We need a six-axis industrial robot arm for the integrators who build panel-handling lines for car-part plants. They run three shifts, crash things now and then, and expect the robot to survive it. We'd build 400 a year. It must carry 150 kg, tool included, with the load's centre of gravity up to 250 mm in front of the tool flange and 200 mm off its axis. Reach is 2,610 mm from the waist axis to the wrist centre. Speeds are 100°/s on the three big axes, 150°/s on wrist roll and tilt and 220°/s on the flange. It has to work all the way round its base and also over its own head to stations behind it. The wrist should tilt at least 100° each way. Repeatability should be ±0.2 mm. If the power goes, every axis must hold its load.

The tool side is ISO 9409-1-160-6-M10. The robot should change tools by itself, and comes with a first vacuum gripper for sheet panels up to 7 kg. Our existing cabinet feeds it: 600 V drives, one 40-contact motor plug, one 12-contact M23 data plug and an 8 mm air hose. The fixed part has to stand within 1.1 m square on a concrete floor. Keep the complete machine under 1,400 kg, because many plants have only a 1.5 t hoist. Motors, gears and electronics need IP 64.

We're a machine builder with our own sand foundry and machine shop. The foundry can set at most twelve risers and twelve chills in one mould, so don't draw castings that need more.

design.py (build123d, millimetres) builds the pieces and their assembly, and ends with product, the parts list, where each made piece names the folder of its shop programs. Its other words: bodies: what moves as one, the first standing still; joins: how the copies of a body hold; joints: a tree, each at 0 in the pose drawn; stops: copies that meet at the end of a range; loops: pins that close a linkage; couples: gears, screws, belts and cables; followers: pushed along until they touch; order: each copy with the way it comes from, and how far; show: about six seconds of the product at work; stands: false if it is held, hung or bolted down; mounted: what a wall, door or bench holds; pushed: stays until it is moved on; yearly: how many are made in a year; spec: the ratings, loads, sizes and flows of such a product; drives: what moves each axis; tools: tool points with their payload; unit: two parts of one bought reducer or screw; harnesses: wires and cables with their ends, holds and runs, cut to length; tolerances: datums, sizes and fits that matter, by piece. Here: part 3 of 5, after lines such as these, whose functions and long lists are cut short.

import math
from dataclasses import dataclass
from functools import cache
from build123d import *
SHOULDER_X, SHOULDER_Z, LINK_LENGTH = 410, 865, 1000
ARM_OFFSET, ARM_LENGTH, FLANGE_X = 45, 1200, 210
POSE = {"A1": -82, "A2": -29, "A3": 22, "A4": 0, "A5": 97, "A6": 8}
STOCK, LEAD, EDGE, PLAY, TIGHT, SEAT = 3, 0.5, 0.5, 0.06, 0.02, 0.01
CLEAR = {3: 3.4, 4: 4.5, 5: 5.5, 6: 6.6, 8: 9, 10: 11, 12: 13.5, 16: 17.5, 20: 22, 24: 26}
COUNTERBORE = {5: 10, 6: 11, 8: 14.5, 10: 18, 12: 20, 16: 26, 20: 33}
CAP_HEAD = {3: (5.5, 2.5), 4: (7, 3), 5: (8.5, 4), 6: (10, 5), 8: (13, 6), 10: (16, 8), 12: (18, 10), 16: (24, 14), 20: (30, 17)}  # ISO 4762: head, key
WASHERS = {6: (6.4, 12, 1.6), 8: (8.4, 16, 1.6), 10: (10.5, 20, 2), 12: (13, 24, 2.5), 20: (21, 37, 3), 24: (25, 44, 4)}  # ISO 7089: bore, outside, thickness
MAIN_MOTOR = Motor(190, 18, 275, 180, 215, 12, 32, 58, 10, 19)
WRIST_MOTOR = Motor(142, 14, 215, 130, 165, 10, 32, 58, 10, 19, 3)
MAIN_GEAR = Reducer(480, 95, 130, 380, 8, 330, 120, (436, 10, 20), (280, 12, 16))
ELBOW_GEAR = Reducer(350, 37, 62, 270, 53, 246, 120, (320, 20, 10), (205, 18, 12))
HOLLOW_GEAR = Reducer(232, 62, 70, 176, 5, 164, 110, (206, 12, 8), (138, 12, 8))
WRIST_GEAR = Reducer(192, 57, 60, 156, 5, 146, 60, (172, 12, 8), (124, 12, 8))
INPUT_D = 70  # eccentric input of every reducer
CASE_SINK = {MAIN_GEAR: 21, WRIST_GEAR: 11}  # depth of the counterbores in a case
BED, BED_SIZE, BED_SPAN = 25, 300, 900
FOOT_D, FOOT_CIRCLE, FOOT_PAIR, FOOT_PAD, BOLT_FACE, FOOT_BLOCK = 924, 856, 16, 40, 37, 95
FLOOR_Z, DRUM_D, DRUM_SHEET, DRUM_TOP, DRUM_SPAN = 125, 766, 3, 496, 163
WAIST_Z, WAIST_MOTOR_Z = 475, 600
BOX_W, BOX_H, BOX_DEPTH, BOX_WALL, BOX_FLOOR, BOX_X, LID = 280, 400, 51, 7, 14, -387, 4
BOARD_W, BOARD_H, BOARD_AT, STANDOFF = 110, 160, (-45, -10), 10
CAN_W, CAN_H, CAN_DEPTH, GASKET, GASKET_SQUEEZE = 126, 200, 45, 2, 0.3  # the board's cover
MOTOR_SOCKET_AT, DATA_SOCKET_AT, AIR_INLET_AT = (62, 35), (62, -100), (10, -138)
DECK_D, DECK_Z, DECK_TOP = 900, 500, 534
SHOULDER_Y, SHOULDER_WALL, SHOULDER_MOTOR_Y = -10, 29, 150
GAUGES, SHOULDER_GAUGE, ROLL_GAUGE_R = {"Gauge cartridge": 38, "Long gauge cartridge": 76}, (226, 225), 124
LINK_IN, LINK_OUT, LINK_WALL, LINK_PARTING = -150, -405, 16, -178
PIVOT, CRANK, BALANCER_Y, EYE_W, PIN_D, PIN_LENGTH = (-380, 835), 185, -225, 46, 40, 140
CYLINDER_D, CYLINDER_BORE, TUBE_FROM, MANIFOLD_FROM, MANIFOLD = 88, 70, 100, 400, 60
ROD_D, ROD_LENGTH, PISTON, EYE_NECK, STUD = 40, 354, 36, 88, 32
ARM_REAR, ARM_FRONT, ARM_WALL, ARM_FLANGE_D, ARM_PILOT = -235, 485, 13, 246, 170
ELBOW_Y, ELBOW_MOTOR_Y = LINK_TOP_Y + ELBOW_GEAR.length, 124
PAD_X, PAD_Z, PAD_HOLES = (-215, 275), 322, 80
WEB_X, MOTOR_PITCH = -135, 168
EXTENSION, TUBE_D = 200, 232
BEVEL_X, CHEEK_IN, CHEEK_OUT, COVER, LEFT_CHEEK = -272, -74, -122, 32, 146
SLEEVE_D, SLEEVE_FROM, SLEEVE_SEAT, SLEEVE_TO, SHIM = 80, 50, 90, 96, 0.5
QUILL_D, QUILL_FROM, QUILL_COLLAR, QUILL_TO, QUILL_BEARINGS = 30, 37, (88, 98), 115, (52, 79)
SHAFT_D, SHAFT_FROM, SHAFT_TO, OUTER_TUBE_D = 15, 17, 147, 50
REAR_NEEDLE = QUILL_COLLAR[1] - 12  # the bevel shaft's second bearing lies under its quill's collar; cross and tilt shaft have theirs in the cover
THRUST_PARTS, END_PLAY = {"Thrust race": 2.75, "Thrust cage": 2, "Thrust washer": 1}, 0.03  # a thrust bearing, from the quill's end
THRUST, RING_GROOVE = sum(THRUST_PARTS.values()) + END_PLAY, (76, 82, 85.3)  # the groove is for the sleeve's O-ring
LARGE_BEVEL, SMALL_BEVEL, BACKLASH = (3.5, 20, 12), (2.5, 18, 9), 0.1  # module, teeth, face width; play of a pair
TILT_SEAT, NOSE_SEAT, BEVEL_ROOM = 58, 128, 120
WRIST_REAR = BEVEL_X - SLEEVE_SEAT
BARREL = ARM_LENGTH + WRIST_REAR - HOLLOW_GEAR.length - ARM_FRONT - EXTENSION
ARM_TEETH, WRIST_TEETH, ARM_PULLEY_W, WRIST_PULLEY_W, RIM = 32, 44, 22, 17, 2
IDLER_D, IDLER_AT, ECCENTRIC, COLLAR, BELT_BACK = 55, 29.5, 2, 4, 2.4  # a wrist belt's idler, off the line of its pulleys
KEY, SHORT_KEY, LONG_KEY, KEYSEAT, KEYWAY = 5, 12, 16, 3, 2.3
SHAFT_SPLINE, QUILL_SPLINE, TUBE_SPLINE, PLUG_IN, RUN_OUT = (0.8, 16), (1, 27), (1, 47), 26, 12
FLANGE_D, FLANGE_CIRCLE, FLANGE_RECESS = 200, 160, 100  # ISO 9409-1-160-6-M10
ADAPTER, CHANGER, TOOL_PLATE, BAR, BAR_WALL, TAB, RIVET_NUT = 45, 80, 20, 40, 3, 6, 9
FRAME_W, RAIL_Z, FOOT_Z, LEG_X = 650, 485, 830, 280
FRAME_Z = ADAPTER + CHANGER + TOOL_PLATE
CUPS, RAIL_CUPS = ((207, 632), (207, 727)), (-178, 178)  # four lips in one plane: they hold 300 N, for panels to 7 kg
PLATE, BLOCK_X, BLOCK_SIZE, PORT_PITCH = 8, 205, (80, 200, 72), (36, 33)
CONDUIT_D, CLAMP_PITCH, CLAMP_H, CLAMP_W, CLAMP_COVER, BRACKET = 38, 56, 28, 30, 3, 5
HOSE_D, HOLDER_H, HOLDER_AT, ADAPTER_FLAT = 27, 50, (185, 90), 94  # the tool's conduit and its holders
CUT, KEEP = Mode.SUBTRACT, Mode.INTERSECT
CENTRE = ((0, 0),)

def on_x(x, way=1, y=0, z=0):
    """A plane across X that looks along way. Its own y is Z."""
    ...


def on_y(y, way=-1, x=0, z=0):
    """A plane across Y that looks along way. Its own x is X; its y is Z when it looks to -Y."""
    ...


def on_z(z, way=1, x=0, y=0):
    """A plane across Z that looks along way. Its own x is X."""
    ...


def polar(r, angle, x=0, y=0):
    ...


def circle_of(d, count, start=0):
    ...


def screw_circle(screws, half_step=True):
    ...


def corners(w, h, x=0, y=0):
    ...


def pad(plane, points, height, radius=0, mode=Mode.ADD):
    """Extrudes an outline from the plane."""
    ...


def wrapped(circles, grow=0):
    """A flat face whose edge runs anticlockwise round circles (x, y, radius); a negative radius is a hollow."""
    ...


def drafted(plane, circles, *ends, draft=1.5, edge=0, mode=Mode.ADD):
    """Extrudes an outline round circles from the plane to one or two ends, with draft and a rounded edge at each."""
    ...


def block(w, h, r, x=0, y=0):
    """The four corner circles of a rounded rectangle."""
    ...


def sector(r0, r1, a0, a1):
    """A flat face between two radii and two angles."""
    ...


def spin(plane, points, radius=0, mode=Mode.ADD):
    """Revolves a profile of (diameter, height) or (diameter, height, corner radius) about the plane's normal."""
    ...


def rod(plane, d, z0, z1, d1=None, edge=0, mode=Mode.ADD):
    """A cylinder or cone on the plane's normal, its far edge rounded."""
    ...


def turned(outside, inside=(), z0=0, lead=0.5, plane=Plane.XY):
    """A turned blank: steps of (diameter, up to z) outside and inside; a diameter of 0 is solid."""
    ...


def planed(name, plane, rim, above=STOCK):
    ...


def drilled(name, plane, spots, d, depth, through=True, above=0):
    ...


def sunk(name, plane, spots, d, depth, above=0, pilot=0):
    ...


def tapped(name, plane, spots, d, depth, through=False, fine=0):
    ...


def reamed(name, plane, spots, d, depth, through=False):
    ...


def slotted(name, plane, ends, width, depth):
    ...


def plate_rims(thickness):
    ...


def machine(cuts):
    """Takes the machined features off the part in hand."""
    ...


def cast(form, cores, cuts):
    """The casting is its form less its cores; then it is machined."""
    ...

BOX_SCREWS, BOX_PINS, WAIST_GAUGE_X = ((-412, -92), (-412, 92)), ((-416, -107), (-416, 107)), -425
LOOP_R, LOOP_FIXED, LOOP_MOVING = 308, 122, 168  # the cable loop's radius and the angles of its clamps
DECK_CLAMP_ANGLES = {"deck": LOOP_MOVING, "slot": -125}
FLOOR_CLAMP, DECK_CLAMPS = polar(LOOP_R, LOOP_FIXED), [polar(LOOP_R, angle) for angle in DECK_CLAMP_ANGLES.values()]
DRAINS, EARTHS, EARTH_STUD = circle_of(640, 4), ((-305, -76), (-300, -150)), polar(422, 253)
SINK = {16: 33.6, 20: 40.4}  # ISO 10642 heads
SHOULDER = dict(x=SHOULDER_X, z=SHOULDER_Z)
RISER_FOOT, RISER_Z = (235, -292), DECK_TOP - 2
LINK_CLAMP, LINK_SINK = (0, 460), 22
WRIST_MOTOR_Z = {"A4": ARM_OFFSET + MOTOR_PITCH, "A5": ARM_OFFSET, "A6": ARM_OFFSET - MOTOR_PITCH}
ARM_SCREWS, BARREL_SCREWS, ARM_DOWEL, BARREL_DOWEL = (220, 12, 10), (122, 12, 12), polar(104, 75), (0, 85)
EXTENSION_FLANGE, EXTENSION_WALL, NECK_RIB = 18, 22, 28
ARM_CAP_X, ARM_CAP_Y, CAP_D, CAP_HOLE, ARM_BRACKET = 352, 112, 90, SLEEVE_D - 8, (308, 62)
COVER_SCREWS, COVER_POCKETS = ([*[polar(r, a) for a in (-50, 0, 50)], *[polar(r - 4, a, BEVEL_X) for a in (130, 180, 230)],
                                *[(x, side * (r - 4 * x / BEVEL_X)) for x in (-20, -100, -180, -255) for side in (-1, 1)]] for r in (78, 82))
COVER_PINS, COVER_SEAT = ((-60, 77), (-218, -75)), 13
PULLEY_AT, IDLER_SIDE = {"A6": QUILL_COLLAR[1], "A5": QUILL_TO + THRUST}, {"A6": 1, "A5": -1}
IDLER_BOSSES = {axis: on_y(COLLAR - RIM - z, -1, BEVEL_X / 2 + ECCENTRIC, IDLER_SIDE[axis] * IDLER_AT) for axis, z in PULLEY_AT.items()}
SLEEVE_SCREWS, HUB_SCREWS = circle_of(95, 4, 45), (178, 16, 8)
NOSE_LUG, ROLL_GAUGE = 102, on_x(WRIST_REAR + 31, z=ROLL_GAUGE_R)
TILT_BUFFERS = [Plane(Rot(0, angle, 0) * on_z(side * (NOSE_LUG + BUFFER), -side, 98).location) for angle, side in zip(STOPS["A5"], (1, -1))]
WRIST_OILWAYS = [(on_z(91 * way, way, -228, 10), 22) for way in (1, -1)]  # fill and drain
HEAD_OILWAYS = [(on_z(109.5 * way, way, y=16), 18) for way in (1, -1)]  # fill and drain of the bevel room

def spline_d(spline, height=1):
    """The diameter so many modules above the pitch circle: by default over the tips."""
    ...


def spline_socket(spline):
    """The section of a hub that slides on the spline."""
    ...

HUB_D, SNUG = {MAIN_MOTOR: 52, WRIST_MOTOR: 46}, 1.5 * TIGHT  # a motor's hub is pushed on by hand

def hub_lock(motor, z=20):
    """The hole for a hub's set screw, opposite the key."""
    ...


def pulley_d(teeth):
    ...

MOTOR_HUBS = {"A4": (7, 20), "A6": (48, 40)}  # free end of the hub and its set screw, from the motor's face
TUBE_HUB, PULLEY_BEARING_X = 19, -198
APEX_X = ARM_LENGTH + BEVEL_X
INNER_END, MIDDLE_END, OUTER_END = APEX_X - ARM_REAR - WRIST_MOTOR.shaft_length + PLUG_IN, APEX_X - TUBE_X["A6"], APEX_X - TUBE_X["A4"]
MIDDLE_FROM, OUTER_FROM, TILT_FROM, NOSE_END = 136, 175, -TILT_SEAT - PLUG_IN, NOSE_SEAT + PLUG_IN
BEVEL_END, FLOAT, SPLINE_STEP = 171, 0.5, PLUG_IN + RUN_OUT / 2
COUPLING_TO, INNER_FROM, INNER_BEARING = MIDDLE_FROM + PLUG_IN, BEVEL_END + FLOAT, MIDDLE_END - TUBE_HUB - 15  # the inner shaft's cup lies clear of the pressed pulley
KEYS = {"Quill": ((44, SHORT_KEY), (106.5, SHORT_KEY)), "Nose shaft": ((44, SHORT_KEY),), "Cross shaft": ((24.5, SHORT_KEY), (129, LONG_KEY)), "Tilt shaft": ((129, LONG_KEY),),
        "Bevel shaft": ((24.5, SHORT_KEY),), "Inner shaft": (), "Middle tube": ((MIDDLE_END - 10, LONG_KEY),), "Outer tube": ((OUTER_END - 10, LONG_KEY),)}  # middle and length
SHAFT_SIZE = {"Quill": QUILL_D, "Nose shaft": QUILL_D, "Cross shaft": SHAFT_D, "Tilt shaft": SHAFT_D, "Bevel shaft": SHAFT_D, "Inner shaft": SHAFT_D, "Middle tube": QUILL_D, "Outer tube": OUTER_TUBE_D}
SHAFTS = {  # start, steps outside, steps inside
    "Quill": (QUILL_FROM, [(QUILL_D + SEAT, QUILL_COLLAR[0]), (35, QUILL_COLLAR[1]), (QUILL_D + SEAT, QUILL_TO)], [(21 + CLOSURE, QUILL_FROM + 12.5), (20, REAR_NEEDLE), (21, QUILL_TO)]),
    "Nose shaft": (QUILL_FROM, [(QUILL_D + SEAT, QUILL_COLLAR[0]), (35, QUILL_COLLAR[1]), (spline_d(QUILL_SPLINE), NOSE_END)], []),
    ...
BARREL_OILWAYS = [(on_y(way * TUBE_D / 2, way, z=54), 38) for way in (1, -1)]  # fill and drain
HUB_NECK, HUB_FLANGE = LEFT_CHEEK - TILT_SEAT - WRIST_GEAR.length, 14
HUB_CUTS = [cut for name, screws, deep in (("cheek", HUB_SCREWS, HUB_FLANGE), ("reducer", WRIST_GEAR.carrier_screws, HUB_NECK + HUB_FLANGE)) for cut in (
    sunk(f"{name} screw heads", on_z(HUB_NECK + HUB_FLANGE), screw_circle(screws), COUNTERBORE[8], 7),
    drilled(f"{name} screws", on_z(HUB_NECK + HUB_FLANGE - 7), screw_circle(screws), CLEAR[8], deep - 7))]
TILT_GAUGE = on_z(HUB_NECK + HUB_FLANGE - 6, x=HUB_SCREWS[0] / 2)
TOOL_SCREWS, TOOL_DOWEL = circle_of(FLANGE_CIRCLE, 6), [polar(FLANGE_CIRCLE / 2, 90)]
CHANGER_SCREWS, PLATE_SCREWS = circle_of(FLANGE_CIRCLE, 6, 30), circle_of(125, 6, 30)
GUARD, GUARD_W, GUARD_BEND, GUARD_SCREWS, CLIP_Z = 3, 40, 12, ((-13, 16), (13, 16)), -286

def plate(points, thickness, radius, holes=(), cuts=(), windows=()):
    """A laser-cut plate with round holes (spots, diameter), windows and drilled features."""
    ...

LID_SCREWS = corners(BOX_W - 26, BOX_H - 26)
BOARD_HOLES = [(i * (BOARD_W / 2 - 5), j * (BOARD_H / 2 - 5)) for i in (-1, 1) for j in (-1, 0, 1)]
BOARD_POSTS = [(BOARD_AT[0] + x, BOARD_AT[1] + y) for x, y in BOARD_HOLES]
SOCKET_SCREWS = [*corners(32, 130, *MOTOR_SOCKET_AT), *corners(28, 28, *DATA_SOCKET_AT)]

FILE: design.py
@cache
def box_form():
    """A frame for the lid. Only sealed things stand in its window to the drum: the harnesses' plug hoods and the board's cover."""
    with BuildPart() as form:
        top = BOX_DEPTH + STOCK
        drafted(Plane.XY, block(BOX_W + 2, BOX_H + STOCK, 13, 0, -STOCK / 2), top, draft=1.2)
        drafted(on_z(top + 1), block(BOX_W - 2 * BOX_WALL, BOX_H - BOX_WALL - BOX_FLOOR - STOCK, 8, 0, (BOX_FLOOR + STOCK - BOX_WALL) / 2), BOX_WALL - top - 1, edge=3, mode=CUT)
        drafted(on_z(BOX_WALL + 1), block(226, BOX_H - 60, 20), -BOX_WALL - 2, draft=3, mode=CUT)
        for x, y in LID_SCREWS:
            drafted(on_z(2), block(24, 24, 9, x, y), top - 2)
        for side in (-1, 1):
            drafted(Plane.XY, block(14, BOX_H - 16, 4, side * (BOX_W / 2 - 8)), -14, draft=2)
    return form.part


BOX_FEET = [(y, BOX_X - x) for x, y in BOX_SCREWS]
BOX_CUTS = [
    planed("lid face", on_z(BOX_DEPTH), corners(BOX_W + 8, BOX_H + 12)),
    tapped("lid screws", on_z(BOX_DEPTH), LID_SCREWS, 6, 14),
    *[planed("screw face", on_z(BOX_WALL + 3), [(*p, 11) for p in corners(38, 26, x, BOX_FLOOR + 13 - BOX_H / 2)], BOX_DEPTH - BOX_WALL - 3) for x, _ in BOX_FEET],
    planed("foot", on_y(-BOX_H / 2), corners(BOX_W + 8, BOX_DEPTH + 8, 0, BOX_DEPTH / 2)),
    drilled("foot screws", on_y(-BOX_H / 2), BOX_FEET, CLEAR[8], BOX_FLOOR + 5),
    reamed("foot pin", on_y(-BOX_H / 2), [(y, BOX_X - x) for x, y in BOX_PINS[:1]], 6, 6),
    slotted("pin slot", on_y(-BOX_H / 2), [(y + side * 1.5, BOX_X - x) for x, y in BOX_PINS[1:] for side in (-1, 1)], 6, 6),
]
BOX_JIG = [drilled("A1 zeroing notch", on_y(BOX_H / 2 - 0.5, 1, z=BOX_X - WAIST_GAUGE_X), CENTRE, 3, 1.2, through=False)]


def make_connector_box():
    with BuildPart() as box:
        cast(box_form(), [], BOX_CUTS + BOX_JIG)
    return box.part


CAN_ROOM, CAN_SCREWS, LID_EARTH = block(BOARD_W + 4, BOARD_H + 4, 4), corners(80, CAN_H - 18), (85, -150)
GLANDS = [*[(-39, 84 - 24 * k) for k in range(1, 7)], (-18, -70)]  # behind J1 to J7
CAN_CUTS = [
    planed("rim", on_z(0, -1), corners(CAN_W + 8, CAN_H + 8)),
    tapped("screws", on_z(0, -1), CAN_SCREWS, 6, 13),
    planed("gland face", on_z(CAN_DEPTH), corners(CAN_W + 8, CAN_H + 8)),
    tapped("glands", on_z(CAN_DEPTH), GLANDS, 12, 7, through=True, fine=1.5),
]


@cache
def can_form():
    with BuildPart() as form:
        drafted(on_z(-STOCK), block(CAN_W, CAN_H, 10), CAN_DEPTH + 2 * STOCK, draft=1.2)
        drafted(on_z(-STOCK), CAN_ROOM, -20, draft=1.2, edge=2.5)
    return form.part


@cache
def can_cores():
    with BuildPart() as core:
        drafted(on_z(-STOCK), CAN_ROOM, -20, CAN_DEPTH + STOCK - 7, draft=1.2, edge=2.5)
    return [core.part]


def make_board_cover():
    """Shuts the resolver board in against the lid, away from dust, water and the motor wiring; each cable's screen ends in its gland"""
    with BuildPart() as cover:
        cast(can_form(), can_cores(), CAN_CUTS)
    return cover.part


def make_cover_gasket():
    return plate(corners(CAN_W, CAN_H), GASKET, 10, [(CAN_SCREWS, CLEAR[6])], windows=[corners(BOARD_W + 4, BOARD_H + 4)])


LID_CUTS = [tapped("socket screws", on_z(LID), SOCKET_SCREWS, 4, LID, through=True), drilled("standoffs", on_z(LID), BOARD_POSTS, 4.2, LID), tapped("earth screw", on_z(LID), [LID_EARTH], 6, LID, through=True)]
LID_CAN_SCREWS = [(BOARD_AT[0] + x, BOARD_AT[1] + y) for x, y in CAN_SCREWS]


def make_box_lid():
    return plate(corners(BOX_W, BOX_H - 2), LID, 12, [(LID_SCREWS + LID_CAN_SCREWS, CLEAR[6]), ([DATA_SOCKET_AT], 24), ([AIR_INLET_AT], 16.5)],
                 LID_CUTS + plate_rims(LID), [corners(36, 112, *MOTOR_SOCKET_AT)])


def make_resolver_board():
    return plate(corners(BOARD_W, BOARD_H), 1.6, 0, [(BOARD_HOLES, 3.2)])


BRACKET_W, BRACKET_FOOT, BRACKET_HOLES = 104, 24, ((0, -32), (0, 32))
BRACKETS = {"Deck bracket": (60, 100), "Arm bracket": (90, 114)}  # bend and length of the leg


def bracket_leg(name):
    """The plane of the leg's inner face, at its clamp screw, with X running up the leg."""
    angle, leg = BRACKETS[name]
    return Pos(BRACKET_FOOT, 0, 2 * BRACKET) * Rot(0, -angle, 0) * Pos(leg - 16, 0, -BRACKET)


def clamp_bracket(name):
    angle, leg = BRACKETS[name]
    with BuildPart() as bracket:
        pad(Plane.XY, corners(2 * BRACKET_FOOT, BRACKET_W), BRACKET)
        extrude(on_y(BRACKET_W / 2, -1, BRACKET_FOOT, 2 * BRACKET) * sector(BRACKET, 2 * BRACKET, -90, angle - 90), BRACKET_W, dir=(0, -1, 0))
        pad(Plane(bracket_leg(name)), corners(leg, BRACKET_W, 16 - leg / 2), -BRACKET)
        machine([drilled("foot", on_z(BRACKET), BRACKET_HOLES, CLEAR[8], BRACKET), tapped("clamp", Plane(bracket_leg(name)), CENTRE, 8, BRACKET, through=True)])
    return bracket.part


def make_deck_bracket():
    return clamp_bracket("Deck bracket")


def make_arm_bracket():
    return clamp_bracket("Arm bracket")


# ---------------------------------------------------------------- valve plate, port block and gripper

PLATE_HOLES = [(x, side * PAD_HOLES / 2) for x in PAD_X for side in (-1, 1)]
BLOCK_SCREWS, VALVE_X, VALVE_SCREWS = ((0, -54), (0, 54)), 20, ((-92, 0), (92, 0))
UNDER_TIES, HOSE_CLAMP = ((140, -16, 140), (-20, 80, 160), (95, -68, 165), (-100, 62, 140)), (70, 190, 50)  # x, y, angle
PLATE_TIES = [(x, y) for x, y, _ in UNDER_TIES]
VALVE_PLATE_CUTS = [tapped("block and valves", on_z(PLATE), [(BLOCK_X + x, y) for x, y in BLOCK_SCREWS] + [(VALVE_X + x, y) for x, y in VALVE_SCREWS], 8, PLATE, through=True),
                    tapped("tie mounts", on_z(PLATE), PLATE_TIES, 6, PLATE, through=True), tapped("conduit clamp", on_z(PLATE), [HOSE_CLAMP[:2]], 10, PLATE, through=True)]


def make_valve_plate():
    return plate([(-240, -70), (0, -140), (298, -140), (298, 100), (92, 100), (92, 212), (48, 212), (20, 100), (-240, 100)], PLATE, 12, [(PLATE_HOLES, CLEAR[12])],
                 VALVE_PLATE_CUTS + plate_rims(PLATE))


PORTS = [(PORT_PITCH[0] * (k - 2), BLOCK_SIZE[2] / 2 + side * PORT_PITCH[1] / 2) for side in (-1, 1) for k in range(5)]
BLOCK_CUTS = [
    drilled("fixing screws", on_z(BLOCK_SIZE[2]), BLOCK_SCREWS, CLEAR[8], BLOCK_SIZE[2]),
    *[tapped("ports", on_x(way * BLOCK_SIZE[0] / 2, way), PORTS, 16, 13, fine=1.5) for way in (1, -1)],
    drilled("air ways", on_x(BLOCK_SIZE[0] / 2), PORTS, 9, BLOCK_SIZE[0] - 14),
]


def make_port_block():
    with BuildPart() as port_block:
        pad(Plane.XY, corners(*BLOCK_SIZE[:2]), BLOCK_SIZE[2], 4)
        machine(BLOCK_CUTS)
    return port_block.part


HOSE_BRACKET_SCREWS = ((-19, ADAPTER / 2 + 3), (19, ADAPTER / 2 + 3))
ADAPTER_CUTS = [
    sunk("screw heads", on_z(ADAPTER), TOOL_SCREWS, COUNTERBORE[10], 17),
    drilled("flange screws", on_z(ADAPTER - 17), TOOL_SCREWS, CLEAR[10], ADAPTER - 17),
    tapped("changer screws", on_z(ADAPTER), CHANGER_SCREWS, 10, 20),
    reamed("dowel", on_z(0, -1), [(x, -y) for x, y in TOOL_DOWEL], 10.05, 10.5),
    planed("bracket flat", on_y(-ADAPTER_FLAT), corners(80, ADAPTER + 8, 0, ADAPTER / 2), FLANGE_D / 2 - ADAPTER_FLAT),
    tapped("bracket screws", on_y(-ADAPTER_FLAT), HOSE_BRACKET_SCREWS, 8, 16),
]


def make_tool_adapter():
    with BuildPart() as adapter:
        turned([(FLANGE_RECESS - PLAY, 0), (FLANGE_D, ADAPTER)], [(70, ADAPTER - 8), (FLANGE_RECESS, ADAPTER)], -7, 1)
        machine(ADAPTER_CUTS)
    return adapter.part


HOSE_BRACKET_CUTS = [tapped("conduit clamp", on_z(PLATE), [HOLDER_AT], 10, PLATE, through=True)]


def make_hose_bracket():
    """Holds the conduit's end on the robot's side of the tool changer."""
    x, z = HOLDER_AT
    return plate([(-34, 6), (130, 6), (x + 16, z - 24), (x + 16, z + 16), (x - 16, z + 16), (110, 43), (-34, 43)], PLATE, 8, [(HOSE_BRACKET_SCREWS, CLEAR[8])], HOSE_BRACKET_CUTS)


def make_tool_plate():
    with BuildPart() as tool_plate:
        rod(Plane.XY, 226, 0, TOOL_PLATE)
        machine(TOOL_PLATE_CUTS + plate_rims(TOOL_PLATE))
    return tool_plate.part


TOOL_PLATE_CUTS = [drilled("changer screws", on_z(TOOL_PLATE), PLATE_SCREWS, CLEAR[10], TOOL_PLATE)]
BARS = {"Top bar": FRAME_W, "Rail": FRAME_W - 2 * BAR, "Long post": FOOT_Z - FRAME_Z - BAR, "Short post": RAIL_Z - FRAME_Z, "Centre post": RAIL_Z - FRAME_Z - BAR, "Leg": FOOT_Z - RAIL_Z - BAR}
BAR_CUTS = {name: [drilled("vent", on_y(-BAR / 2), [(0, 30)], 5, BAR_WALL)] for name in BARS if name not in ("Top bar", "Short post")}
BAR_CUTS["Rail"] += [drilled("cups", on_y(BAR / 2, 1), [(0, -BARS["Rail"] / 2 - x) for x in RAIL_CUPS], RIVET_NUT, BAR_WALL)]
BAR_TIE_X, POST_TIE_Z = 130, 560
BAR_CUTS["Top bar"] = [drilled("tie mount", on_y(-BAR / 2), [(0, FRAME_W / 2 + BAR_TIE_X)], RIVET_NUT, BAR_WALL)]
BAR_CUTS["Long post"] += [drilled("tie mount", on_y(BAR / 2, 1), [(0, FRAME_Z + BAR - POST_TIE_Z)], RIVET_NUT, BAR_WALL)]


def frame_bar(name):
    with BuildPart() as bar:
        with BuildSketch():
            RectangleRounded(BAR, BAR, BAR_WALL + 1)
            RectangleRounded(BAR - 2 * BAR_WALL, BAR - 2 * BAR_WALL, 1, mode=CUT)
        extrude(amount=BARS[name])
        machine(BAR_CUTS.get(name, []))
    return bar.part


def make_top_bar():
    return frame_bar("Top bar")


def make_rail():
    return frame_bar("Rail")


def make_long_post():
    return frame_bar("Long post")


def make_short_post():
    return frame_bar("Short post")


def make_centre_post():
    return frame_bar("Centre post")


def make_leg():
    return frame_bar("Leg")


def make_gripper_shoe():
    return plate(corners(88, 70), TAB, 3)


CUP_PLATE_CUTS = [tapped("cups", on_z(TAB), CUPS, 6, TAB, through=True)]


def make_cup_plate():
    (x, top), (_, bottom), edge = *CUPS, LEG_X - BAR / 2
    middle = (top + bottom) / 2
    return plate([(x - 12, top - 16), (x + 12, top - 16), (x + 12, middle - 16), (edge, middle - 16, 0), (edge, middle + 16, 0), (x + 12, middle + 16),
                  (x + 12, bottom + 16), (x - 12, bottom + 16)], TAB, 5, cuts=CUP_PLATE_CUTS)


# ---------------------------------------------------------------- bought units

def motor_sockets(motor):
    """The mouths of the power and the resolver socket: M23 receptacles on the +X side."""
    return [on_x(motor.square / 2 + 18, z=-round(motor.length * share)) for share in (0.55, 0.85)]


def motor_rooms(motor):
    """Diameter of the bore in the stator, and where stator, brake and resolver end."""
    return round(0.6 * motor.square), *[-round(share * motor.length) for share in (0.7, 0.86, 0.96)]


def motor_stator(motor):
    half, notch = motor.square / 2 - 2, motor.circle / 2 / math.sqrt(2) - 1.2 * motor.screw
    bore, stator, _, resolver = motor_rooms(motor)
    quarter = [(half, notch, 3), (notch, notch, 8), (notch, half, 3)]
    with BuildPart() as housing:
        pad(Plane.XY, corners(motor.square, motor.square), -motor.flange, 14)
        pad(Plane.XY, [(c * x - s * y, s * x + c * y, r) for c, s in ((1, 0), (0, 1), (-1, 0), (0, -1)) for x, y, r in quarter], stator)
        pad(Plane.XY, circle_of(2 * (half - 1) / math.cos(math.pi / 8), 8, 22.5), 8 - motor.length, 8)
        for x, y in circle_of(motor.circle, 4, 45):
            for z, d, depth in ((-motor.flange, 2.2 * motor.screw, motor.length), (0, CLEAR[motor.screw], motor.flange)):
                if motor.take_up:
                    pad(on_z(z), corners(d, d + 2 * motor.take_up, x, y), -depth, d / 2, CUT)
                else:
                    rod(on_z(z, x=x, y=y), d, 0, -depth, mode=CUT)
        rod(Plane.XY, 0.4 * motor.square, 0, -motor.length, edge=3)
        rod(Plane.XY, motor.spigot - PLAY, 0, 4, edge=1)
        spin(Plane.XY, [(0, 5), (motor.shaft + 0.1, 5), (motor.shaft + 0.1, -24), (bore, -24), (bore, resolver), (0, resolver)], mode=CUT)
        for mouth in motor_sockets(motor):
            pad(mouth.offset(-24), corners(34, 34), 9, 5)
            rod(mouth, 24, -15, 0)
            spin(mouth, [(16, -12), (20, -12), (20, 0), (16, 0)], mode=CUT)
    return housing.part


def splined_bore(spline, z0, z1):
    extrude(on_z(z0) * spline_socket(spline), z1 - z0, dir=(0, 0, 1), mode=CUT)
    rod(Plane.XY, spline_d(spline, -0.9), z0, z1, mode=CUT)

def motor_rotor(motor):
    bore, stator, _, resolver = motor_rooms(motor)
    with BuildPart() as rotor:
        turned([(motor.shaft, stator + 0.2), (bore - 2, -24.2), (motor.shaft, motor.shaft_length)], z0=resolver + 1)
        pad(on_x(0), corners(motor.key, motor.shaft_length - 18, 0, motor.shaft_length / 2 + 1), motor.key_top, motor.key / 2)
        if motor == WRIST_MOTOR:
            splined_bore(SHAFT_SPLINE, motor.shaft_length - PLUG_IN - FLOAT, motor.shaft_length)
    return rotor.part


def motor_brake(motor):
    bore, stator, brake, _ = motor_rooms(motor)
    return ring(motor.shaft + 0.1, bore, stator - brake, brake)


def motor_resolver(motor):
    _, _, brake, resolver = motor_rooms(motor)
    return ring(motor.shaft + 1, motor.shaft + 32, brake - resolver, resolver)


def ring(bore, d, width, z0=0):
    with BuildPart() as part:
        turned([(d, z0 + width)], [(bore, z0 + width)], z0, 0.2)
    return part.part


def carrier_line(gear, gap):
    """The carrier's outside, with the track of its two angular-contact bearings."""
    d, race, low, high = gear.carrier - 0.2 + 2 * gap, gear.carrier + 6 + 2 * gap, 0.25 * gear.case - gap, 0.75 * gear.case + gap
    return [(d, 1 - gear.spigot_length - 20 * gap), (d, low), (race, low), (race, high), (d, high), (d, gear.length)]


def reducer_holes(gear):
    """The screw holes of a reducer's case and of its carrier."""
    outer, inner = screw_circle(gear.case_screws), screw_circle(gear.carrier_screws)
    big, small, back = gear.case_screws[2], gear.carrier_screws[2], 1 - gear.spigot_length
    case = [drilled("case", on_z(gear.case), outer, CLEAR[big], gear.case)]
    if gear in CASE_SINK:
        case += [sunk("case", on_z(gear.case), outer, COUNTERBORE[big], CASE_SINK[gear])]
    if gear == MAIN_GEAR:
        case += [tapped("case", on_z(gear.case), screw_circle(gear.case_screws, False), big, gear.case, through=True)]
    if gear == HOLLOW_GEAR:
        case = [tapped("case", on_z(0, -1), outer, big, 20)]
    carrier = [tapped("carrier", on_z(gear.length), inner, small, 2 * small + 2)]
    if gear in (MAIN_GEAR, HOLLOW_GEAR):
        carrier = [drilled("carrier", on_z(back, -1), inner, CLEAR[small], gear.length - back), sunk("carrier", on_z(back, -1), inner, COUNTERBORE[small], 25 - back)]
    return case, carrier


def reducer_case(gear):
    with BuildPart() as case:
        nose = [(gear.carrier + 36, gear.length - 12)] if gear.length - gear.case > 20 else []
        turned([(gear.spigot - PLAY, 0), (gear.d, gear.case), *nose], z0=-gear.spigot_length, lead=1)
        line = carrier_line(gear, 0.1)
        spin(Plane.XY, [(0, line[0][1]), *line, (0, gear.length)], mode=CUT)
        if gear == WRIST_GEAR:
            add(ring(47, gear.spigot - 4, 2.3, -6.5))
            for angle in range(15, 360, 30):
                pad(Plane(Rot(0, 0, angle)).offset(gear.case), corners(12, 10, gear.d / 2 - 3), -CASE_SINK[gear], mode=CUT)
        if gear == HOLLOW_GEAR:
            extrude(on_z(gear.case) * wrapped([(0, 108, 14), (0, ROLL_GAUGE_R, 9)]), 18, dir=(0, 0, -1))
            add([Pos(x, y, gear.case) * cap_screw(6, 4) for x, y in circle_of(218, 16, 11.25)])  # the screws of its front bearing's ring
        angle, r = {MAIN_GEAR: SHOULDER_GAUGE[::-1], ELBOW_GEAR: (-90, 0), HOLLOW_GEAR: (90, ROLL_GAUGE_R), WRIST_GEAR: (0, HUB_SCREWS[0] / 2)}[gear]
        notch = on_x(r - 6, z=gear.case) if r else on_z(gear.case / 2 - 12, x=gear.d / 2)
        pad(Plane(Rot(0, 0, angle) * notch.location), circle_of(4, 4), 24, mode=CUT)
        machine(reducer_holes(gear)[0])
    return case.part


def input_line(gear, gap):
    back, front = 2 - gear.spigot_length, gear.length - 12
    return [(INPUT_D + 2 * gap, back - 20 * gap), (INPUT_D + 2 * gap, 8 - gap), (INPUT_D + 12 + 2 * gap, 8 - gap), (INPUT_D + 12 + 2 * gap, 30 + gap), (INPUT_D + 2 * gap, 30 + gap), (INPUT_D + 2 * gap, front + 10 * gap)]


def reducer_carrier(gear):
    with BuildPart() as carrier:
        line = carrier_line(gear, 0)
        spin(Plane.XY, [(0, line[0][1]), *line, (0, gear.length)])
        if gear == HOLLOW_GEAR:
            rod(Plane.XY, 204, gear.case + 1, gear.length)
            rod(Plane.XY, 48, 0, gear.length, mode=CUT)
        if gear in (MAIN_GEAR, ELBOW_GEAR):
            rod(on_z(gear.length), gear.pilot - PLAY, 0, 5, edge=1)
        else:
            rod(on_z(gear.length), gear.pilot, -6.5, 0, mode=CUT)
        line = input_line(gear, 0.05)
        spin(Plane.XY, [(0, line[0][1]), *line, (0, line[-1][1])], mode=CUT)
        machine(reducer_holes(gear)[1])
    return carrier.part


def reducer_input(gear, spline, z0, z1):
    """The eccentric shaft, with a splined socket from z0 to z1."""
    with BuildPart() as eccentric:
        line = input_line(gear, 0)
        spin(Plane.XY, [(0, line[0][1]), *line, (0, line[-1][1])])
        if z0 < line[0][1]:
            rod(Plane.XY, spline_d(spline) + 14, z0, 0)
        else:
            rod(Plane.XY, spline_d(spline) + 2.5, line[0][1], z0, mode=CUT)
        splined_bore(spline, z0, z1)
        if gear == HOLLOW_GEAR:
            rod(Plane.XY, 44.5, z1, gear.length, mode=CUT)
    return eccentric.part


def bearing_ring(bore, d, width, outer):
    """One ring of a sealed ball bearing; the inner one carries the row of balls."""
    middle, gap = (bore + d) / 2, 0.05 * outer
    land = middle + (d - bore) / 5 * (1 if outer else -1)
    track = [(land, 0), (land, 0.3 * width - gap), (middle + (d - bore) * 0.3 + 2 * gap, 0.3 * width - gap)]
    track += [(x, width - z) for x, z in track[::-1]]
    edge, way = (d, -1) if outer else (bore, 1)
    with BuildPart() as part:
        spin(Plane.XY, [(edge, 0.3), (edge + 0.6 * way, 0), *track, (edge + 0.6 * way, width), (edge, width - 0.3)])
    return part.part


def lip_seal(bore, d, width, squeeze=0):
    with BuildPart() as seal:
        spin(Plane.XY, [(bore + 1, 0), (d, 0), (d, width), (bore + 1.5, width), (bore - squeeze, 0.7 * width), (bore - squeeze, 0.55 * width)])
    return seal.part


def o_ring(bore, cord):
    with BuildPart() as seal:
        Torus((bore + cord) / 2, cord / 2)
    return seal.part


def end_cap():
    with BuildPart() as cap:
        turned([(CAP_D, 0)], [(CAP_D - 5, -2), (0, 0)], -10)
    return cap.part


def toothed_belt(teeth, centres, width, idler=None):
    """The belt's back, on the tooth tips of two like pulleys along X and under any idler."""
    line = [(0, 0, pulley_d(teeth) / 2 + 0.03), (centres, 0, pulley_d(teeth) / 2 + 0.03)]
    if idler:
        line.append((centres / 2, idler, -IDLER_D / 2 - BELT_BACK - 0.03))
    with BuildPart() as belt:
        extrude(wrapped(line, BELT_BACK), width, dir=(0, 0, 1))
        extrude(wrapped(line), width, dir=(0, 0, 1), mode=CUT)
    return belt.part


def parallel_key(length):
    with BuildPart() as key:
        pad(Plane.XY, corners(KEY, length), KEY, KEY / 2)
    return key.part


def hexagon(across, z0, z1, mode=Mode.ADD):
    pad(on_z(z0), circle_of(across / math.cos(math.pi / 6), 6), z1 - z0, mode=mode)


def shank(d, length):
    spin(Plane.XY, [(0, -length), (d - min(1.2, d / 5), -length), (d, min(0.6, d / 10) - length), (d, 0), (0, 0)])


def cap_screw(d, length):
    with BuildPart() as screw:
        shank(d, length)
        rod(Plane.XY, CAP_HEAD[d][0], 0, d)
        hexagon(CAP_HEAD[d][1], 0.45 * d, d, CUT)
    return screw.part


def countersunk_screw(d, length, across):
    head = SINK.get(d, 2.24 * d)
    with BuildPart() as screw:
        shank(d, length)
        rod(Plane.XY, d, (d - head) / 2, 0, head)
        hexagon(across, -0.44 * d, 0, CUT)
    return screw.part


def headless_screw(d, length):
    with BuildPart() as screw:
        shank(d, length)
        hexagon(d / 2, -5, 0, CUT)
    return screw.part


def foot_bolt():
    with BuildPart() as bolt:
        shank(24, 65)
        hexagon(36, 0, 15)
    return bolt.part


def nut(d, across, height):
    with BuildPart() as part:
        hexagon(across, 0, height)
        Hole(d / 2)
    return part.part


def dowel(d, length):
    with BuildPart() as pin:
        turned([(d, length)], lead=0.6)
    return pin.part


def stud_part(d, length, profile):
    """A round unit that is screwed in by its own stud."""
    with BuildPart() as part:
        shank(d, length)
        spin(Plane.XY, [(0, 0), *profile, (0, profile[-1][1])])
    return part.part


def push_in_fitting(length):
    with BuildPart() as fitting:
        shank(16, length)
        hexagon(20, 0, 8)
        rod(Plane.XY, 17, 8, 16, edge=1)
        Hole(4)
    return fitting.part


def clamp_half(bores=(CONDUIT_D, CONDUIT_D)):
    """Conduits along X; its back at z = 0."""
    with BuildPart() as half:
        pad(Plane.XY, corners(CLAMP_W, CLAMP_PITCH + CONDUIT_D + 10), CLAMP_H, 3)
        for side, bore in zip((-1, 1), bores):
            rod(on_x(0, 1, side * CLAMP_PITCH / 2, CLAMP_H), bore, -CLAMP_W, CLAMP_W, mode=CUT)
        Hole(CLEAR[8] / 2)
    return half.part


def clamp_cover():
    return plate(corners(CLAMP_W, CLAMP_PITCH + CONDUIT_D + 6), CLAMP_COVER, 3, [(CENTRE, CLEAR[8])])


def clamp_nut_plate():
    return plate(corners(CLAMP_W, CLAMP_PITCH + CONDUIT_D + 6), 8, 3, [(CENTRE, 8)])


def conduit_holder(bore, edge):
    """A ring along X on a post with an M10 stud."""
    with BuildPart() as holder:
        add(stud_part(10, 14, [(22, 0), (22, HOLDER_H - bore / 2 - 3)]))
        spin(on_x(0, z=HOLDER_H), [(bore, -14, edge), (bore + 18, -14, 2), (bore + 18, 14, 2), (bore, 14, edge)])
    return holder.part


def cable_gland(bore):
    with BuildPart() as gland:
        add(stud_part(12, 6, [(13, 0), (13, 19, 3)]))
        hexagon(14, 0, 3)
        hexagon(14, 6, 14)
        Hole(bore / 2)
    return gland.part


def gauge_cartridge(reach):
    """Under its screw cap a dial gauge is put on the feeler."""
    with BuildPart() as gauge:
        add(stud_part(8, 8, [(12, 0), (12, 4), (10, 4), (10, 6), (12, 6), (12, 16, 2)]))
        spin(Plane.XY, [(0, -reach), (3, 1.5 - reach), (3, 4 - reach), (6.5, 4 - reach), (6.5, 0), (0, 0)])
    return gauge.part


def breather():
    with BuildPart() as vent:
        add(stud_part(6, 6, [(10, 0), (10, 8, 2)]))
        Hole(1.5)
    return vent.part


def guard_clip():
    top = CYLINDER_D / 2 + GUARD
    line = [(0, 0, CYLINDER_D / 2), (GUARD_W / 2, top, 0.02), (-GUARD_W / 2, top, 0.02)]
    with BuildPart() as clip:
        extrude(wrapped(line, 1), 14, dir=(0, 0, 1))
        pad(Plane.XY, corners(26, 12, 0, -CYLINDER_D / 2 - 5), 14, 3)
        extrude(wrapped(line), 14, dir=(0, 0, 1), mode=CUT)
    return clip.part


def tie_mount():
    """A saddle on an M6 stud; the bundle lies along X."""
    with BuildPart() as mount:
        shank(6, 8)
        pad(Plane.XY, corners(22, 16), 12, 3)
        pad(on_y(10), corners(10, 3, 0, 6), 20, mode=CUT)
    return mount.part


def motor_socket():
    with BuildPart() as socket:
        pad(Plane.XY, corners(44, 142), 5, 4)
        pad(Plane.XY, corners(43, 120), 42, 6)
        pad(Plane.XY, corners(34, 110), -12, 3)
        pad(on_z(42), corners(35, 112), -16, 3, CUT)
        machine([drilled("screws", on_z(5), corners(32, 130), CLEAR[4], 5)])
    return socket.part


def data_socket():
    with BuildPart() as socket:
        pad(Plane.XY, corners(38, 38), 5, 4)
        rod(Plane.XY, 23, -10, 26)
        rod(Plane.XY, 19, 12, 26, mode=CUT)
        machine([drilled("screws", on_z(5), corners(28, 28), CLEAR[4], 5)])
    return socket.part


def valve_island():
    with BuildPart() as island:
        pad(Plane.XY, corners(210, 110), 12, 5)
        pad(Plane.XY, corners(160, 104), 40, 4)
        for k in range(5):
            pad(on_z(40), corners(150, 18, 0, 20 * (k - 2)), 38, 3)
        machine([drilled("screws", on_z(12), VALVE_SCREWS, CLEAR[8], 12)])
    return island.part


CHANGER_SPLIT = 46
CHANGER_TAPS = [tapped("tool", on_z(CHANGER), PLATE_SCREWS, 10, 18)]
CHANGER_PORTS, COUPLINGS = (-16, -5, 6, 17, 44, 55), 4  # the first four pass through to the tool's side; the others lock and unlock


def changer_port(angle, tool_side=False):
    return Plane(Rot(0, 0, angle) * (on_x(95, z=CHANGER_SPLIT + 11) if tool_side else on_x(99, z=20)).location)


def changer_ways(tool_side):
    """Each port leads to a self-closing coupling in the parting face, or to the locking piston."""
    for k, angle in enumerate(CHANGER_PORTS[:COUPLINGS if tool_side else None]):
        port = changer_port(angle, tool_side)
        rod(port, 4, -22, 1, mode=CUT)
        if k < COUPLINGS:
            rod(on_z(0, 1, *polar(82, angle)), 3.5, port.origin.Z, CHANGER_SPLIT, mode=CUT)


def changer_master():
    with BuildPart() as master:
        turned([(FLANGE_RECESS - PLAY, 0), (198, CHANGER_SPLIT), (80, CHANGER - 8)], z0=-6, lead=2)
        machine([drilled("screws", on_z(CHANGER_SPLIT), CHANGER_SCREWS, CLEAR[10], CHANGER_SPLIT), sunk("heads", on_z(CHANGER_SPLIT), CHANGER_SCREWS, COUNTERBORE[10], 23)])
        changer_ways(False)
        for angle in (75, 165, 255):
            pad(Plane(Rot(0, 0, angle)).offset(CHANGER_SPLIT), corners(16, 22, 99), -18, mode=CUT)
    return master.part


def changer_tool_side():
    with BuildPart() as side:
        turned([(190, CHANGER - 12), (176, CHANGER)], [(80.1, CHANGER)], CHANGER_SPLIT, 2)
        machine([*CHANGER_TAPS, drilled("key holes", on_z(CHANGER), CHANGER_SCREWS, COUNTERBORE[10], CHANGER - CHANGER_SPLIT)])
        changer_ways(True)
    return side.part


def screw_plug():
    with BuildPart() as plug:
        shank(16, 9)
        rod(Plane.XY, 21, 0, 3)
        hexagon(8, -4, 3, CUT)
    return plug.part


def suction_cup():
    """A bellows cup on a holder with a side port."""
    with BuildPart() as cup:
        shank(6, 6)
        spin(Plane.XY, [(0, 0), (18, 0), (18, 20), (32, 25), (20, 30), (40, 38), (38, 39), (4, 30), (4, 8), (0, 8)])
        rod(on_x(0, z=10), 11, 5, 18)
        rod(on_x(0, z=10), 4, 0, 18, mode=CUT)
    return cup.part


# ---------------------------------------------------------------- where everything lies

BASE = Pos(0, 0, BED)
COLUMN = BASE * Rot(0, 0, POSE["A1"])
LINK = COLUMN * Pos(SHOULDER_X, 0, SHOULDER_Z) * Rot(0, POSE["A2"], 0)
ARM = LINK * Pos(0, 0, LINK_LENGTH) * Rot(0, POSE["A3"], 0)
WRIST = ARM * Pos(ARM_LENGTH, 0, ARM_OFFSET) * Rot(POSE["A4"], 0, 0)
HEAD = WRIST * Rot(0, POSE["A5"], 0)
TOOL = HEAD * Rot(POSE["A6"], 0, 0) * on_x(FLANGE_X).location

BOX = BASE * on_x(BOX_X, -1, z=FOOT_BLOCK + BOX_H / 2).location
EARTH_PLACES, LID_EARTH_PLACE = [BASE * Pos(x, y, FLOOR_Z - 1) for x, y in EARTHS], BOX * on_z(BOX_DEPTH, -1, *LID_EARTH).location
BOARD = BOX * Pos(*BOARD_AT, BOX_DEPTH + LID - STANDOFF) * Rot(0, 180, 0)
CAN = BOARD * Pos(0, 0, LID - STANDOFF + GASKET - GASKET_SQUEEZE)
VALVE_PLATE = ARM * Pos(0, 0, PAD_Z + PLATE)
EYE_TO_EYE = Vector(*polar(CRANK, 180 - POSE["A2"], SHOULDER_X, SHOULDER_Z)) - Vector(*PIVOT)
BALANCER = COLUMN * Pos(PIVOT[0], BALANCER_Y, PIVOT[1]) * Rot(0, -math.degrees(math.atan2(EYE_TO_EYE.Y, EYE_TO_EYE.X)), 0)
CYLINDER = BALANCER * on_x(0).location
PISTON_AT = EYE_TO_EYE.length - EYE_NECK - ROD_LENGTH

GEARS = {"A1": COLUMN * on_z(WAIST_Z, -1).location, "A2": COLUMN * on_y(SHOULDER_Y, **SHOULDER).location, "A3": ARM * on_y(ELBOW_Y).location,
         "A4": ARM * on_x(ARM_FRONT + EXTENSION + BARREL, z=ARM_OFFSET).location, "A5": HEAD * on_y(TILT_SEAT, 1).location, "A6": HEAD * on_x(NOSE_SEAT).location}
CARRIERS = {"A1": BASE * on_z(WAIST_Z, -1).location, "A2": LINK * on_y(SHOULDER_Y).location, "A3": LINK * on_y(ELBOW_Y, z=LINK_LENGTH).location,
            "A4": WRIST * on_x(WRIST_REAR - HOLLOW_GEAR.length).location, "A5": WRIST * on_y(TILT_SEAT, 1).location, "A6": TOOL * Pos(0, 0, NOSE_SEAT - FLANGE_X)}
MOTORS = {"A1": COLUMN * on_z(WAIST_MOTOR_Z, -1).location * Rot(0, 0, 180), "A2": COLUMN * on_y(SHOULDER_MOTOR_Y, **SHOULDER).location * Rot(0, 0, 180),
          "A3": ARM * on_y(ELBOW_MOTOR_Y).location * Rot(0, 0, 180), **{axis: ARM * on_x(ARM_REAR, z=z).location for axis, z in WRIST_MOTOR_Z.items()}}
CARTRIDGES = {"rear": WRIST * on_x(BEVEL_X, -1).location, "cross": WRIST * on_y(0, x=BEVEL_X).location * Rot(0, 0, 180),
              "tilt": WRIST * on_y(0).location, "nose": HEAD * on_x(0).location * Rot(0, 0, 180)}
CLAMPS = {"floor": ("base", BASE * Pos(*FLOOR_CLAMP, FLOOR_Z + 3) * Rot(0, 0, LOOP_FIXED - 90)),
          **{name: ("column", COLUMN * Pos(*polar(LOOP_R, angle), DECK_Z - 2) * Rot(0, 0, angle + 90) * Rot(180, 0, 0)) for name, angle in DECK_CLAMP_ANGLES.items()},
          "riser": ("column", COLUMN * Pos(*RISER_FOOT, RISER_Z) * bracket_leg("Deck bracket")),
          "link": ("link arm", LINK * on_y(LINK_OUT + LINK_WALL, 1, *LINK_CLAMP).location * Rot(0, 0, -90)),
          "arm": ("arm", ARM * on_y(ELBOW_Y, -1, *ARM_BRACKET).location * Rot(0, 0, 90) * bracket_leg("Arm bracket") * Pos(0, 0, -BRACKET) * Rot(0, 180, 0))}


def way(place, x=0, y=0, z=1):
    return [round(v, 6) for v in (place * Pos(x, y, z)).position - place.position]


def spot(place, x=0, y=0, z=0):
    return [round(v, 4) for v in (place * Pos(x, y, z)).position]


def up(place, z):
    return place * Pos(0, 0, z)


def over(place, z=0):
    """The place at z, turned over about its X."""
    return place * Pos(0, 0, z) * Rot(180, 0, 0)


# ---------------------------------------------------------------- assembly, step by step

PLACES, BODIES, JOINS, CLAMPED = {}, {"base": []}, [], {}


def copy(piece, body, place, join=None, how="press"):
    """Books one copy of a piece, and gives its name."""
    PLACES.setdefault(piece, []).append(place)
    name = f"{piece}-{len(PLACES[piece])}"
    BODIES.setdefault(body, []).append(name)
    if join:
        JOINS.append([name, join, how])
    return name


def put(names, place=None, travel=100):
    """A step of the order: the copies come in along the Z of the place."""
    step = {"put": [names] if isinstance(names, str) else names}
    return step if place is None else {**step, "from": way(place), "travel": travel}


def group(name, steps, place=None, travel=100):
    return [{"group": name, "steps": steps}, put(f"@{name}", place, travel)]


def screws(size, body, place, spots):
    return put([copy(f"Screw {size}", body, place * Pos(x, y)) for x, y in spots], place, int(size.split("x")[1].split()[0]) + 5)


def screws_on_washers(size, body, place, spots):
    """Hardened washers spread the heads' load on aluminium."""
    d = int(size[1:].split("x")[0])
    return [put([copy(f"Washer M{d}", body, place * Pos(x, y)) for x, y in spots], place, 10), screws(size, body, up(place, WASHERS[d][2]), spots)]


def screws_from_the_side(size, body, place, spots):
    """M10 screws on washers under an overhang, tightened with a short key on a torque wrench: they leave along their axis, then outward."""
    return [{"put": [copy(piece, body, place * Pos(x, y, z))], "path": [way(place, z=lift), way(place, 2 * x, 2 * y, 0)]}
            for x, y in spots for piece, z, lift in (("Washer M10", 0, 10), (f"Screw {size}", WASHERS[10][2], int(size.split("x")[1])))]


def screwed_in(piece, body, place, planes, travel=20):
    return [put(copy(piece, body, place * plane.location), place * plane.location, travel) for plane in planes]


def oil_plugs(body, place, ways):
    return screwed_in("Oil plug", body, place, [plane for plane, _ in ways])


def ball_bearing(size, place, fixed, turning, housing, shaft=None):
    return [copy(f"Bearing {size} outer ring", fixed, place, housing), copy(f"Bearing {size} inner ring", turning, place, shaft)]


def key(shaft, body, place, which=0):
    name = shaft.rpartition("-")[0]
    z, length = KEYS[name][which]
    seat_plane = place * on_x(SHAFT_SIZE[name] / 2 - KEYSEAT, z=z).location
    return put(copy(f"Key 5x{length}", body, seat_plane, shaft), seat_plane, 8)


def thrust_bearing(face, quill_body, shaft_body):
    """From a quill's end face: a thick race that needs no backing, the needle cage, and a thin race on the shaft's hub."""
    (race, thick), (cage, rollers), (washer, _) = THRUST_PARTS.items()
    return [copy(race, quill_body, face), copy(cage, shaft_body, up(face, thick + END_PLAY)), copy(washer, shaft_body, up(face, thick + END_PLAY + rollers))]


def belt(piece, body, place):
    return {"put": [copy(piece, body, place)], "in_place": "wound"}


def reducer(axis, name, case, carrier, turned_by=0):
    return [copy(f"{name} reducer case", case, GEARS[axis]), copy(f"{name} reducer carrier", carrier, CARRIERS[axis]),
            copy(f"{name} reducer input", f"{axis} input", GEARS[axis] * Rot(0, 0, turned_by))]


def motor(axis, body, rotor_body, hub=None):
    """A pinion or pulley is pushed on the keyed shaft and locked on the bench."""
    place, (size, name) = MOTORS[axis], (MAIN_MOTOR, "Main") if axis < "A4" else (WRIST_MOTOR, "Wrist")
    parts = [copy(f"{name} motor {part}", rotor_body if part == "rotor" else body, place) for part in ("stator", "rotor", "brake", "resolver")]
    steps, lock = [put(parts, over(place), 420)], up(place * hub_lock(size, *MOTOR_HUBS.get(axis, ())[1:]).plane.location, 8 - (HUB_D[size] - size.shaft) / 2)
    if hub:
        steps = group(f"{axis} motor", [put(parts), put(copy(hub, rotor_body, place), place, 70), put(copy("Set screw M8x8 with thread lock", rotor_body, lock), lock, 15)], over(place), 420)
    flange = body, over(place, -size.flange), circle_of(size.circle, 4, 45)
    return steps + (screws_on_washers("M10x35", *flange) if size.take_up else [screws("M12x40", *flange)])


def clamp(name):
    """Fitted empty; the fitter opens it again to lay the harnesses in"""
    body, place = CLAMPS[name]
    piece, back, top = "Floor clamp half" if name == "floor" else "Clamp half", up(place, 2 * CLAMP_H), up(place, 2 * CLAMP_H + CLAMP_COVER)
    parts = [copy(piece, body, place), copy(piece, body, back * Rot(0, 180, 0)), copy("Clamp nut plate" if name == "link" else "Clamp cover", body, back)]
    CLAMPED[name] = parts[1]
    if name == "link":  # taped shut on the harness and drawn in with it; one screw from outside finds its nut plate
        path = [way(place, z=2), way(place, -490, 0, 0), way(place, z=-200)]
        return [*[{"put": [part], "path": path} for part in parts], screws("M8x80 countersunk", body, over(place, 2 - LINK_WALL), CENTRE)]
    steps, behind = [*[put(part, place, 40) for part in parts], screws("M8x70 with thread lock", body, top, CENTRE)], over(place, -BRACKET)
    return steps + ([put(copy("Lock nut", body, behind), behind, 10)] if name in ("riser", "arm") else [])


def cartridge(name, fixed, turning, spun=0, inner=None):
    """A quill or solid shaft with its bevel gear in a bearing sleeve; inner is (piece, body, angle) of a geared shaft that runs in the quill."""
    place, hollow = CARTRIDGES[name], name != "nose"
    shaft, back = place * Rot(0, 0, spun), over(place)
    quill, sleeve = copy("Quill" if hollow else "Nose shaft", turning, shaft), copy("Bearing sleeve", fixed, place)
    near, far = (ball_bearing("6906", up(place, z), fixed, turning, sleeve, quill) for z in QUILL_BEARINGS)
    steps = [put(quill), put(far, back, 70), put(sleeve, back, 80), put(near, back, 40), put(copy("Seal 35x47", fixed, up(place, QUILL_COLLAR[0] + 0.5), sleeve), place, 70),
             key(quill, turning, shaft), put(copy("Large bevel", turning, shaft, quill), back, 40), put(copy("Sleeve shim", fixed, up(place, SLEEVE_SEAT)), back, 80),
             put(copy("O-ring 76x2.5", fixed, up(place, sum(RING_GROOVE[1:]) / 2)), back, 70)]
    if hollow:
        steps += [key(quill, turning, shaft, 1), put(copy("Needle bearing 15", turning, up(place, QUILL_FROM + 0.5), quill), back, 40)]
        if name == "rear":
            steps += [put(copy("Needle bearing 15", turning, up(place, REAR_NEEDLE), quill), place, 40)]
        steps += [put(copy("Seal 15x21", turning, up(place, QUILL_TO - 4), quill), place, 20)]
    if inner:
        piece, body, shaft = *inner[:2], place * Rot(0, 0, inner[2])
        core, length = copy(piece, body, shaft), SHAFTS[piece][1][-1][1]
        bench = [put(core), key(core, body, shaft), put(copy("Small bevel", body, shaft, core), back, 30)]
        bench += [put(part, place, length) for part in thrust_bearing(over(place, QUILL_FROM), turning, body)[::-1]]
        steps += group(f"{name} inner shaft", bench, back, length) + [put(part, place, length) for part in thrust_bearing(up(place, QUILL_TO), turning, body)]
        if name == "rear":
            steps += [put(copy("Clamp collar", body, up(shaft, QUILL_TO + THRUST), core, "clamp"), place, length), put(copy("Spline sleeve", body, shaft, core, "glue"), place, 40)]
    return [*group(f"{name} cartridge", steps, place, 260), screws("M5x16 countersunk", fixed, up(place, SLEEVE_TO - 0.1), SLEEVE_SCREWS)]


def head_steps():
    steps = [put(copy("Wrist head", "head", HEAD)), *oil_plugs("head", HEAD, HEAD_OILWAYS), *cartridge("nose", "head", "A6 input")]
    steps += [put(reducer("A6", "A6", "head", "flange", 180), GEARS["A6"]), put(reducer("A5", "A5", "head", "wrist", -POSE["A5"]), GEARS["A5"])]
    steps += [screws("M8x60", "head", up(GEARS[axis], WRIST_GEAR.case - CASE_SINK[WRIST_GEAR]), screw_circle(WRIST_GEAR.case_screws)) for axis in ("A6", "A5")]
    bearing = HEAD * on_y(CHEEK_IN + 12).location
    return steps + [put(copy("Tool flange", "flange", TOOL), TOOL, 30), screws("M8x25", "flange", up(TOOL, -10), screw_circle(WRIST_GEAR.carrier_screws)),
                    put(copy("Seal 80x95", "head", over(bearing, -1), "Wrist head-1"), bearing, 30), put(ball_bearing("6816", bearing, "head", "wrist", "Wrist head-1"), bearing, 30)]


def end_bearing(shaft, body, place):
    return put(ball_bearing("6902", up(place, SHAFT_TO - 7), "wrist", body, None, shaft), place, 40)


def tilt_shaft_steps():
    """Pulley and bearing go on under the bench press. The shaft is then pushed by hand through its quill into the A5 reducer's spline,
    with a thin sleeve over the teeth to save the seal, and lies between the floor of that socket and its bearing in the cover."""
    place = CARTRIDGES["tilt"]
    shaft = copy("Tilt shaft", "A5 input", place)
    pulley = copy("A5 wrist pulley", "A5 input", over(place, PULLEY_AT["A5"] + WRIST_PULLEY_W), shaft)
    return group("tilt shaft", [put(shaft), key(shaft, "A5 input", place), put(pulley, place, 40), end_bearing(shaft, "A5 input", place)], place, SHAFT_TO - TILT_FROM)


def wrist_belt_steps(axis):
    boss = WRIST * IDLER_BOSSES[axis].location
    idler = copy("Idler eccentric", "wrist", boss * Pos(-ECCENTRIC, 0))
    return [belt("Wrist belt", "wrist", CARTRIDGES["tilt"] * Pos(BEVEL_X / 2, 0, PULLEY_AT[axis] + RIM + 0.5) * Rot(0, 0, 90 - 90 * IDLER_SIDE[axis]) * Pos(BEVEL_X / 2, 0)),
            *group(f"{axis} idler", [put(idler), put(ball_bearing("6006", boss * Pos(-ECCENTRIC, 0, COLLAR), f"{axis} idler", "wrist", None, idler), boss, 30)], boss, 70),
            screws("M8x30 with thread lock", "wrist", up(boss, COLLAR + 13), CENTRE)]


def wrist_steps():
    housing, hub = copy("Wrist housing", "wrist", WRIST), up(CARRIERS["A5"], WRIST_GEAR.length)
    steps = [put(housing), *oil_plugs("wrist", WRIST, WRIST_OILWAYS), *screwed_in("Buffer", "wrist", WRIST, TILT_BUFFERS), *screwed_in("Gauge cartridge", "wrist", WRIST, [ROLL_GAUGE], 45),
             *group("head", head_steps(), WRIST * on_x(0).location, 300), put(copy("Tilt hub", "wrist", hub), hub, 60), *screwed_in("Gauge cartridge", "wrist", hub, [TILT_GAUGE], 50),
             screws("M8x50", "wrist", up(hub, HUB_NECK + HUB_FLANGE - 7), screw_circle(WRIST_GEAR.carrier_screws)), screws("M8x20 with thread lock", "wrist", up(hub, HUB_NECK + HUB_FLANGE - 7), screw_circle(HUB_SCREWS))]
    large, small = 180 / LARGE_BEVEL[1], 180 / SMALL_BEVEL[1]
    rear, cross, tilt = (CARTRIDGES[name] for name in ("rear", "cross", "tilt"))
    steps += cartridge("rear", "wrist", "A6 tube", 0, ("Bevel shaft", "A5 rotor", 0))
    steps += cartridge("cross", "wrist", "A6 cross quill", large, ("Cross shaft", "A5 cross shaft", small))
    steps += cartridge("tilt", "wrist", "A6 tilt quill", large - POSE["A5"])
    steps += [put([copy("A6 wrist pulley", "A6 cross quill", up(cross * Rot(0, 0, large), PULLEY_AT["A6"]), "Quill-2"),
                   copy("A6 wrist pulley", "A6 tilt quill", over(tilt * Rot(0, 0, large - POSE["A5"]), PULLEY_AT["A6"] + WRIST_PULLEY_W), "Quill-3")], tilt, 70), *wrist_belt_steps("A6")]
    # An anvil backs the cross shaft through the end cap's opening.
    shaft = "Cross shaft-1", "A5 cross shaft", cross * Rot(0, 0, small)
    steps += [key(*shaft, 1), put(copy("A5 wrist pulley", shaft[1], up(shaft[2], PULLEY_AT["A5"]), shaft[0]), cross, 70), end_bearing(*shaft), *tilt_shaft_steps(), *wrist_belt_steps("A5")]
    cap = WRIST * on_y(115, 1, BEVEL_X).location
    steps += [put([copy("Dowel 6x16", "wrist", tilt * Pos(x, y, -CHEEK_OUT - 8), housing) for x, y in COVER_PINS], tilt, 30), put(copy("Wrist cover", "wrist", WRIST), tilt, 50),
              screws("M6x25", "wrist", up(tilt, COVER_SEAT - CHEEK_OUT), COVER_SCREWS), put(copy("End cap", "wrist", cap, housing), cap, 40)]

    steps += [put(copy("Tube coupling", "A6 tube", rear, "Quill-1"), rear, 150), put(reducer("A4", "A4", "arm", "wrist", 180), rear, 150),
              screws("M8x60", "wrist", over(CARRIERS["A4"], 25), screw_circle(HOLLOW_GEAR.carrier_screws))]
    barrel, extension = up(GEARS["A4"], -BARREL), up(GEARS["A4"], -BARREL - EXTENSION)
    steps += group("wrist barrel", [put(copy("Wrist barrel", "arm", barrel)), *oil_plugs("arm", barrel, BARREL_OILWAYS), put(copy("Seal 50x68", "arm", up(barrel, -5), "Wrist barrel-1"), rear, 30),
                                    put(copy("Dowel 10x20", "arm", barrel * Pos(*BARREL_DOWEL, -10), "Wrist barrel-1"), rear, 30)], rear, 150)
    return steps + [screws("M8x80", "arm", over(barrel, 18), screw_circle(HOLLOW_GEAR.case_screws)), put(copy("Arm extension", "arm", extension), rear, 150),
                    *screws_on_washers("M12x45", "arm", over(barrel, -EXTENSION_WALL), screw_circle(BARREL_SCREWS))]

def tube_steps():
    """Both drive tubes get their pulleys and bearings under the bench press, and go into the arm as one."""
    rear, web = CARTRIDGES["rear"], ARM * on_x(WEB_X, -1, z=ARM_OFFSET).location
    middle, outer = copy("Middle tube", "A6 tube", rear), copy("Outer tube", "A4 input", rear)
    pulleys = copy("A6 tube pulley", "A6 tube", over(rear, MIDDLE_END), middle), copy("A4 tube pulley", "A4 input", over(rear, OUTER_END), outer)
    neck = ball_bearing("6810", over(rear, APEX_X - PULLEY_BEARING_X), "A4 input", "A6 tube", None, pulleys[0])
    JOINS.append([neck[0], pulleys[1], "glue"])  # retaining compound
    # The bush at half length, set in retaining compound, lifts the inner shaft's whirling speed to twice its top speed
    bench = [put(middle), put(copy("Steady bush", "A6 tube", up(rear, (INNER_FROM + INNER_BEARING) / 2), middle, "glue"), rear, MIDDLE_END / 2 + 10),
             put(copy("Needle bearing 15", "A6 tube", up(rear, INNER_BEARING), middle), rear, 40), key(middle, "A6 tube", rear), put(pulleys[0], rear, 30), put(neck, over(rear), MIDDLE_END)]
    return [put(outer), put(copy("Needle bearing 30", "A4 input", up(rear, OUTER_FROM), outer), over(rear), 30), put(ball_bearing("6010", up(web, -16), "arm", "A4 input", None, outer), rear, 50),
            put(copy("Bearing retainer", "arm", web), rear, 30), key(outer, "A4 input", rear), put(pulleys[1], rear, 30), *group("middle tube", bench, rear, MIDDLE_END)]
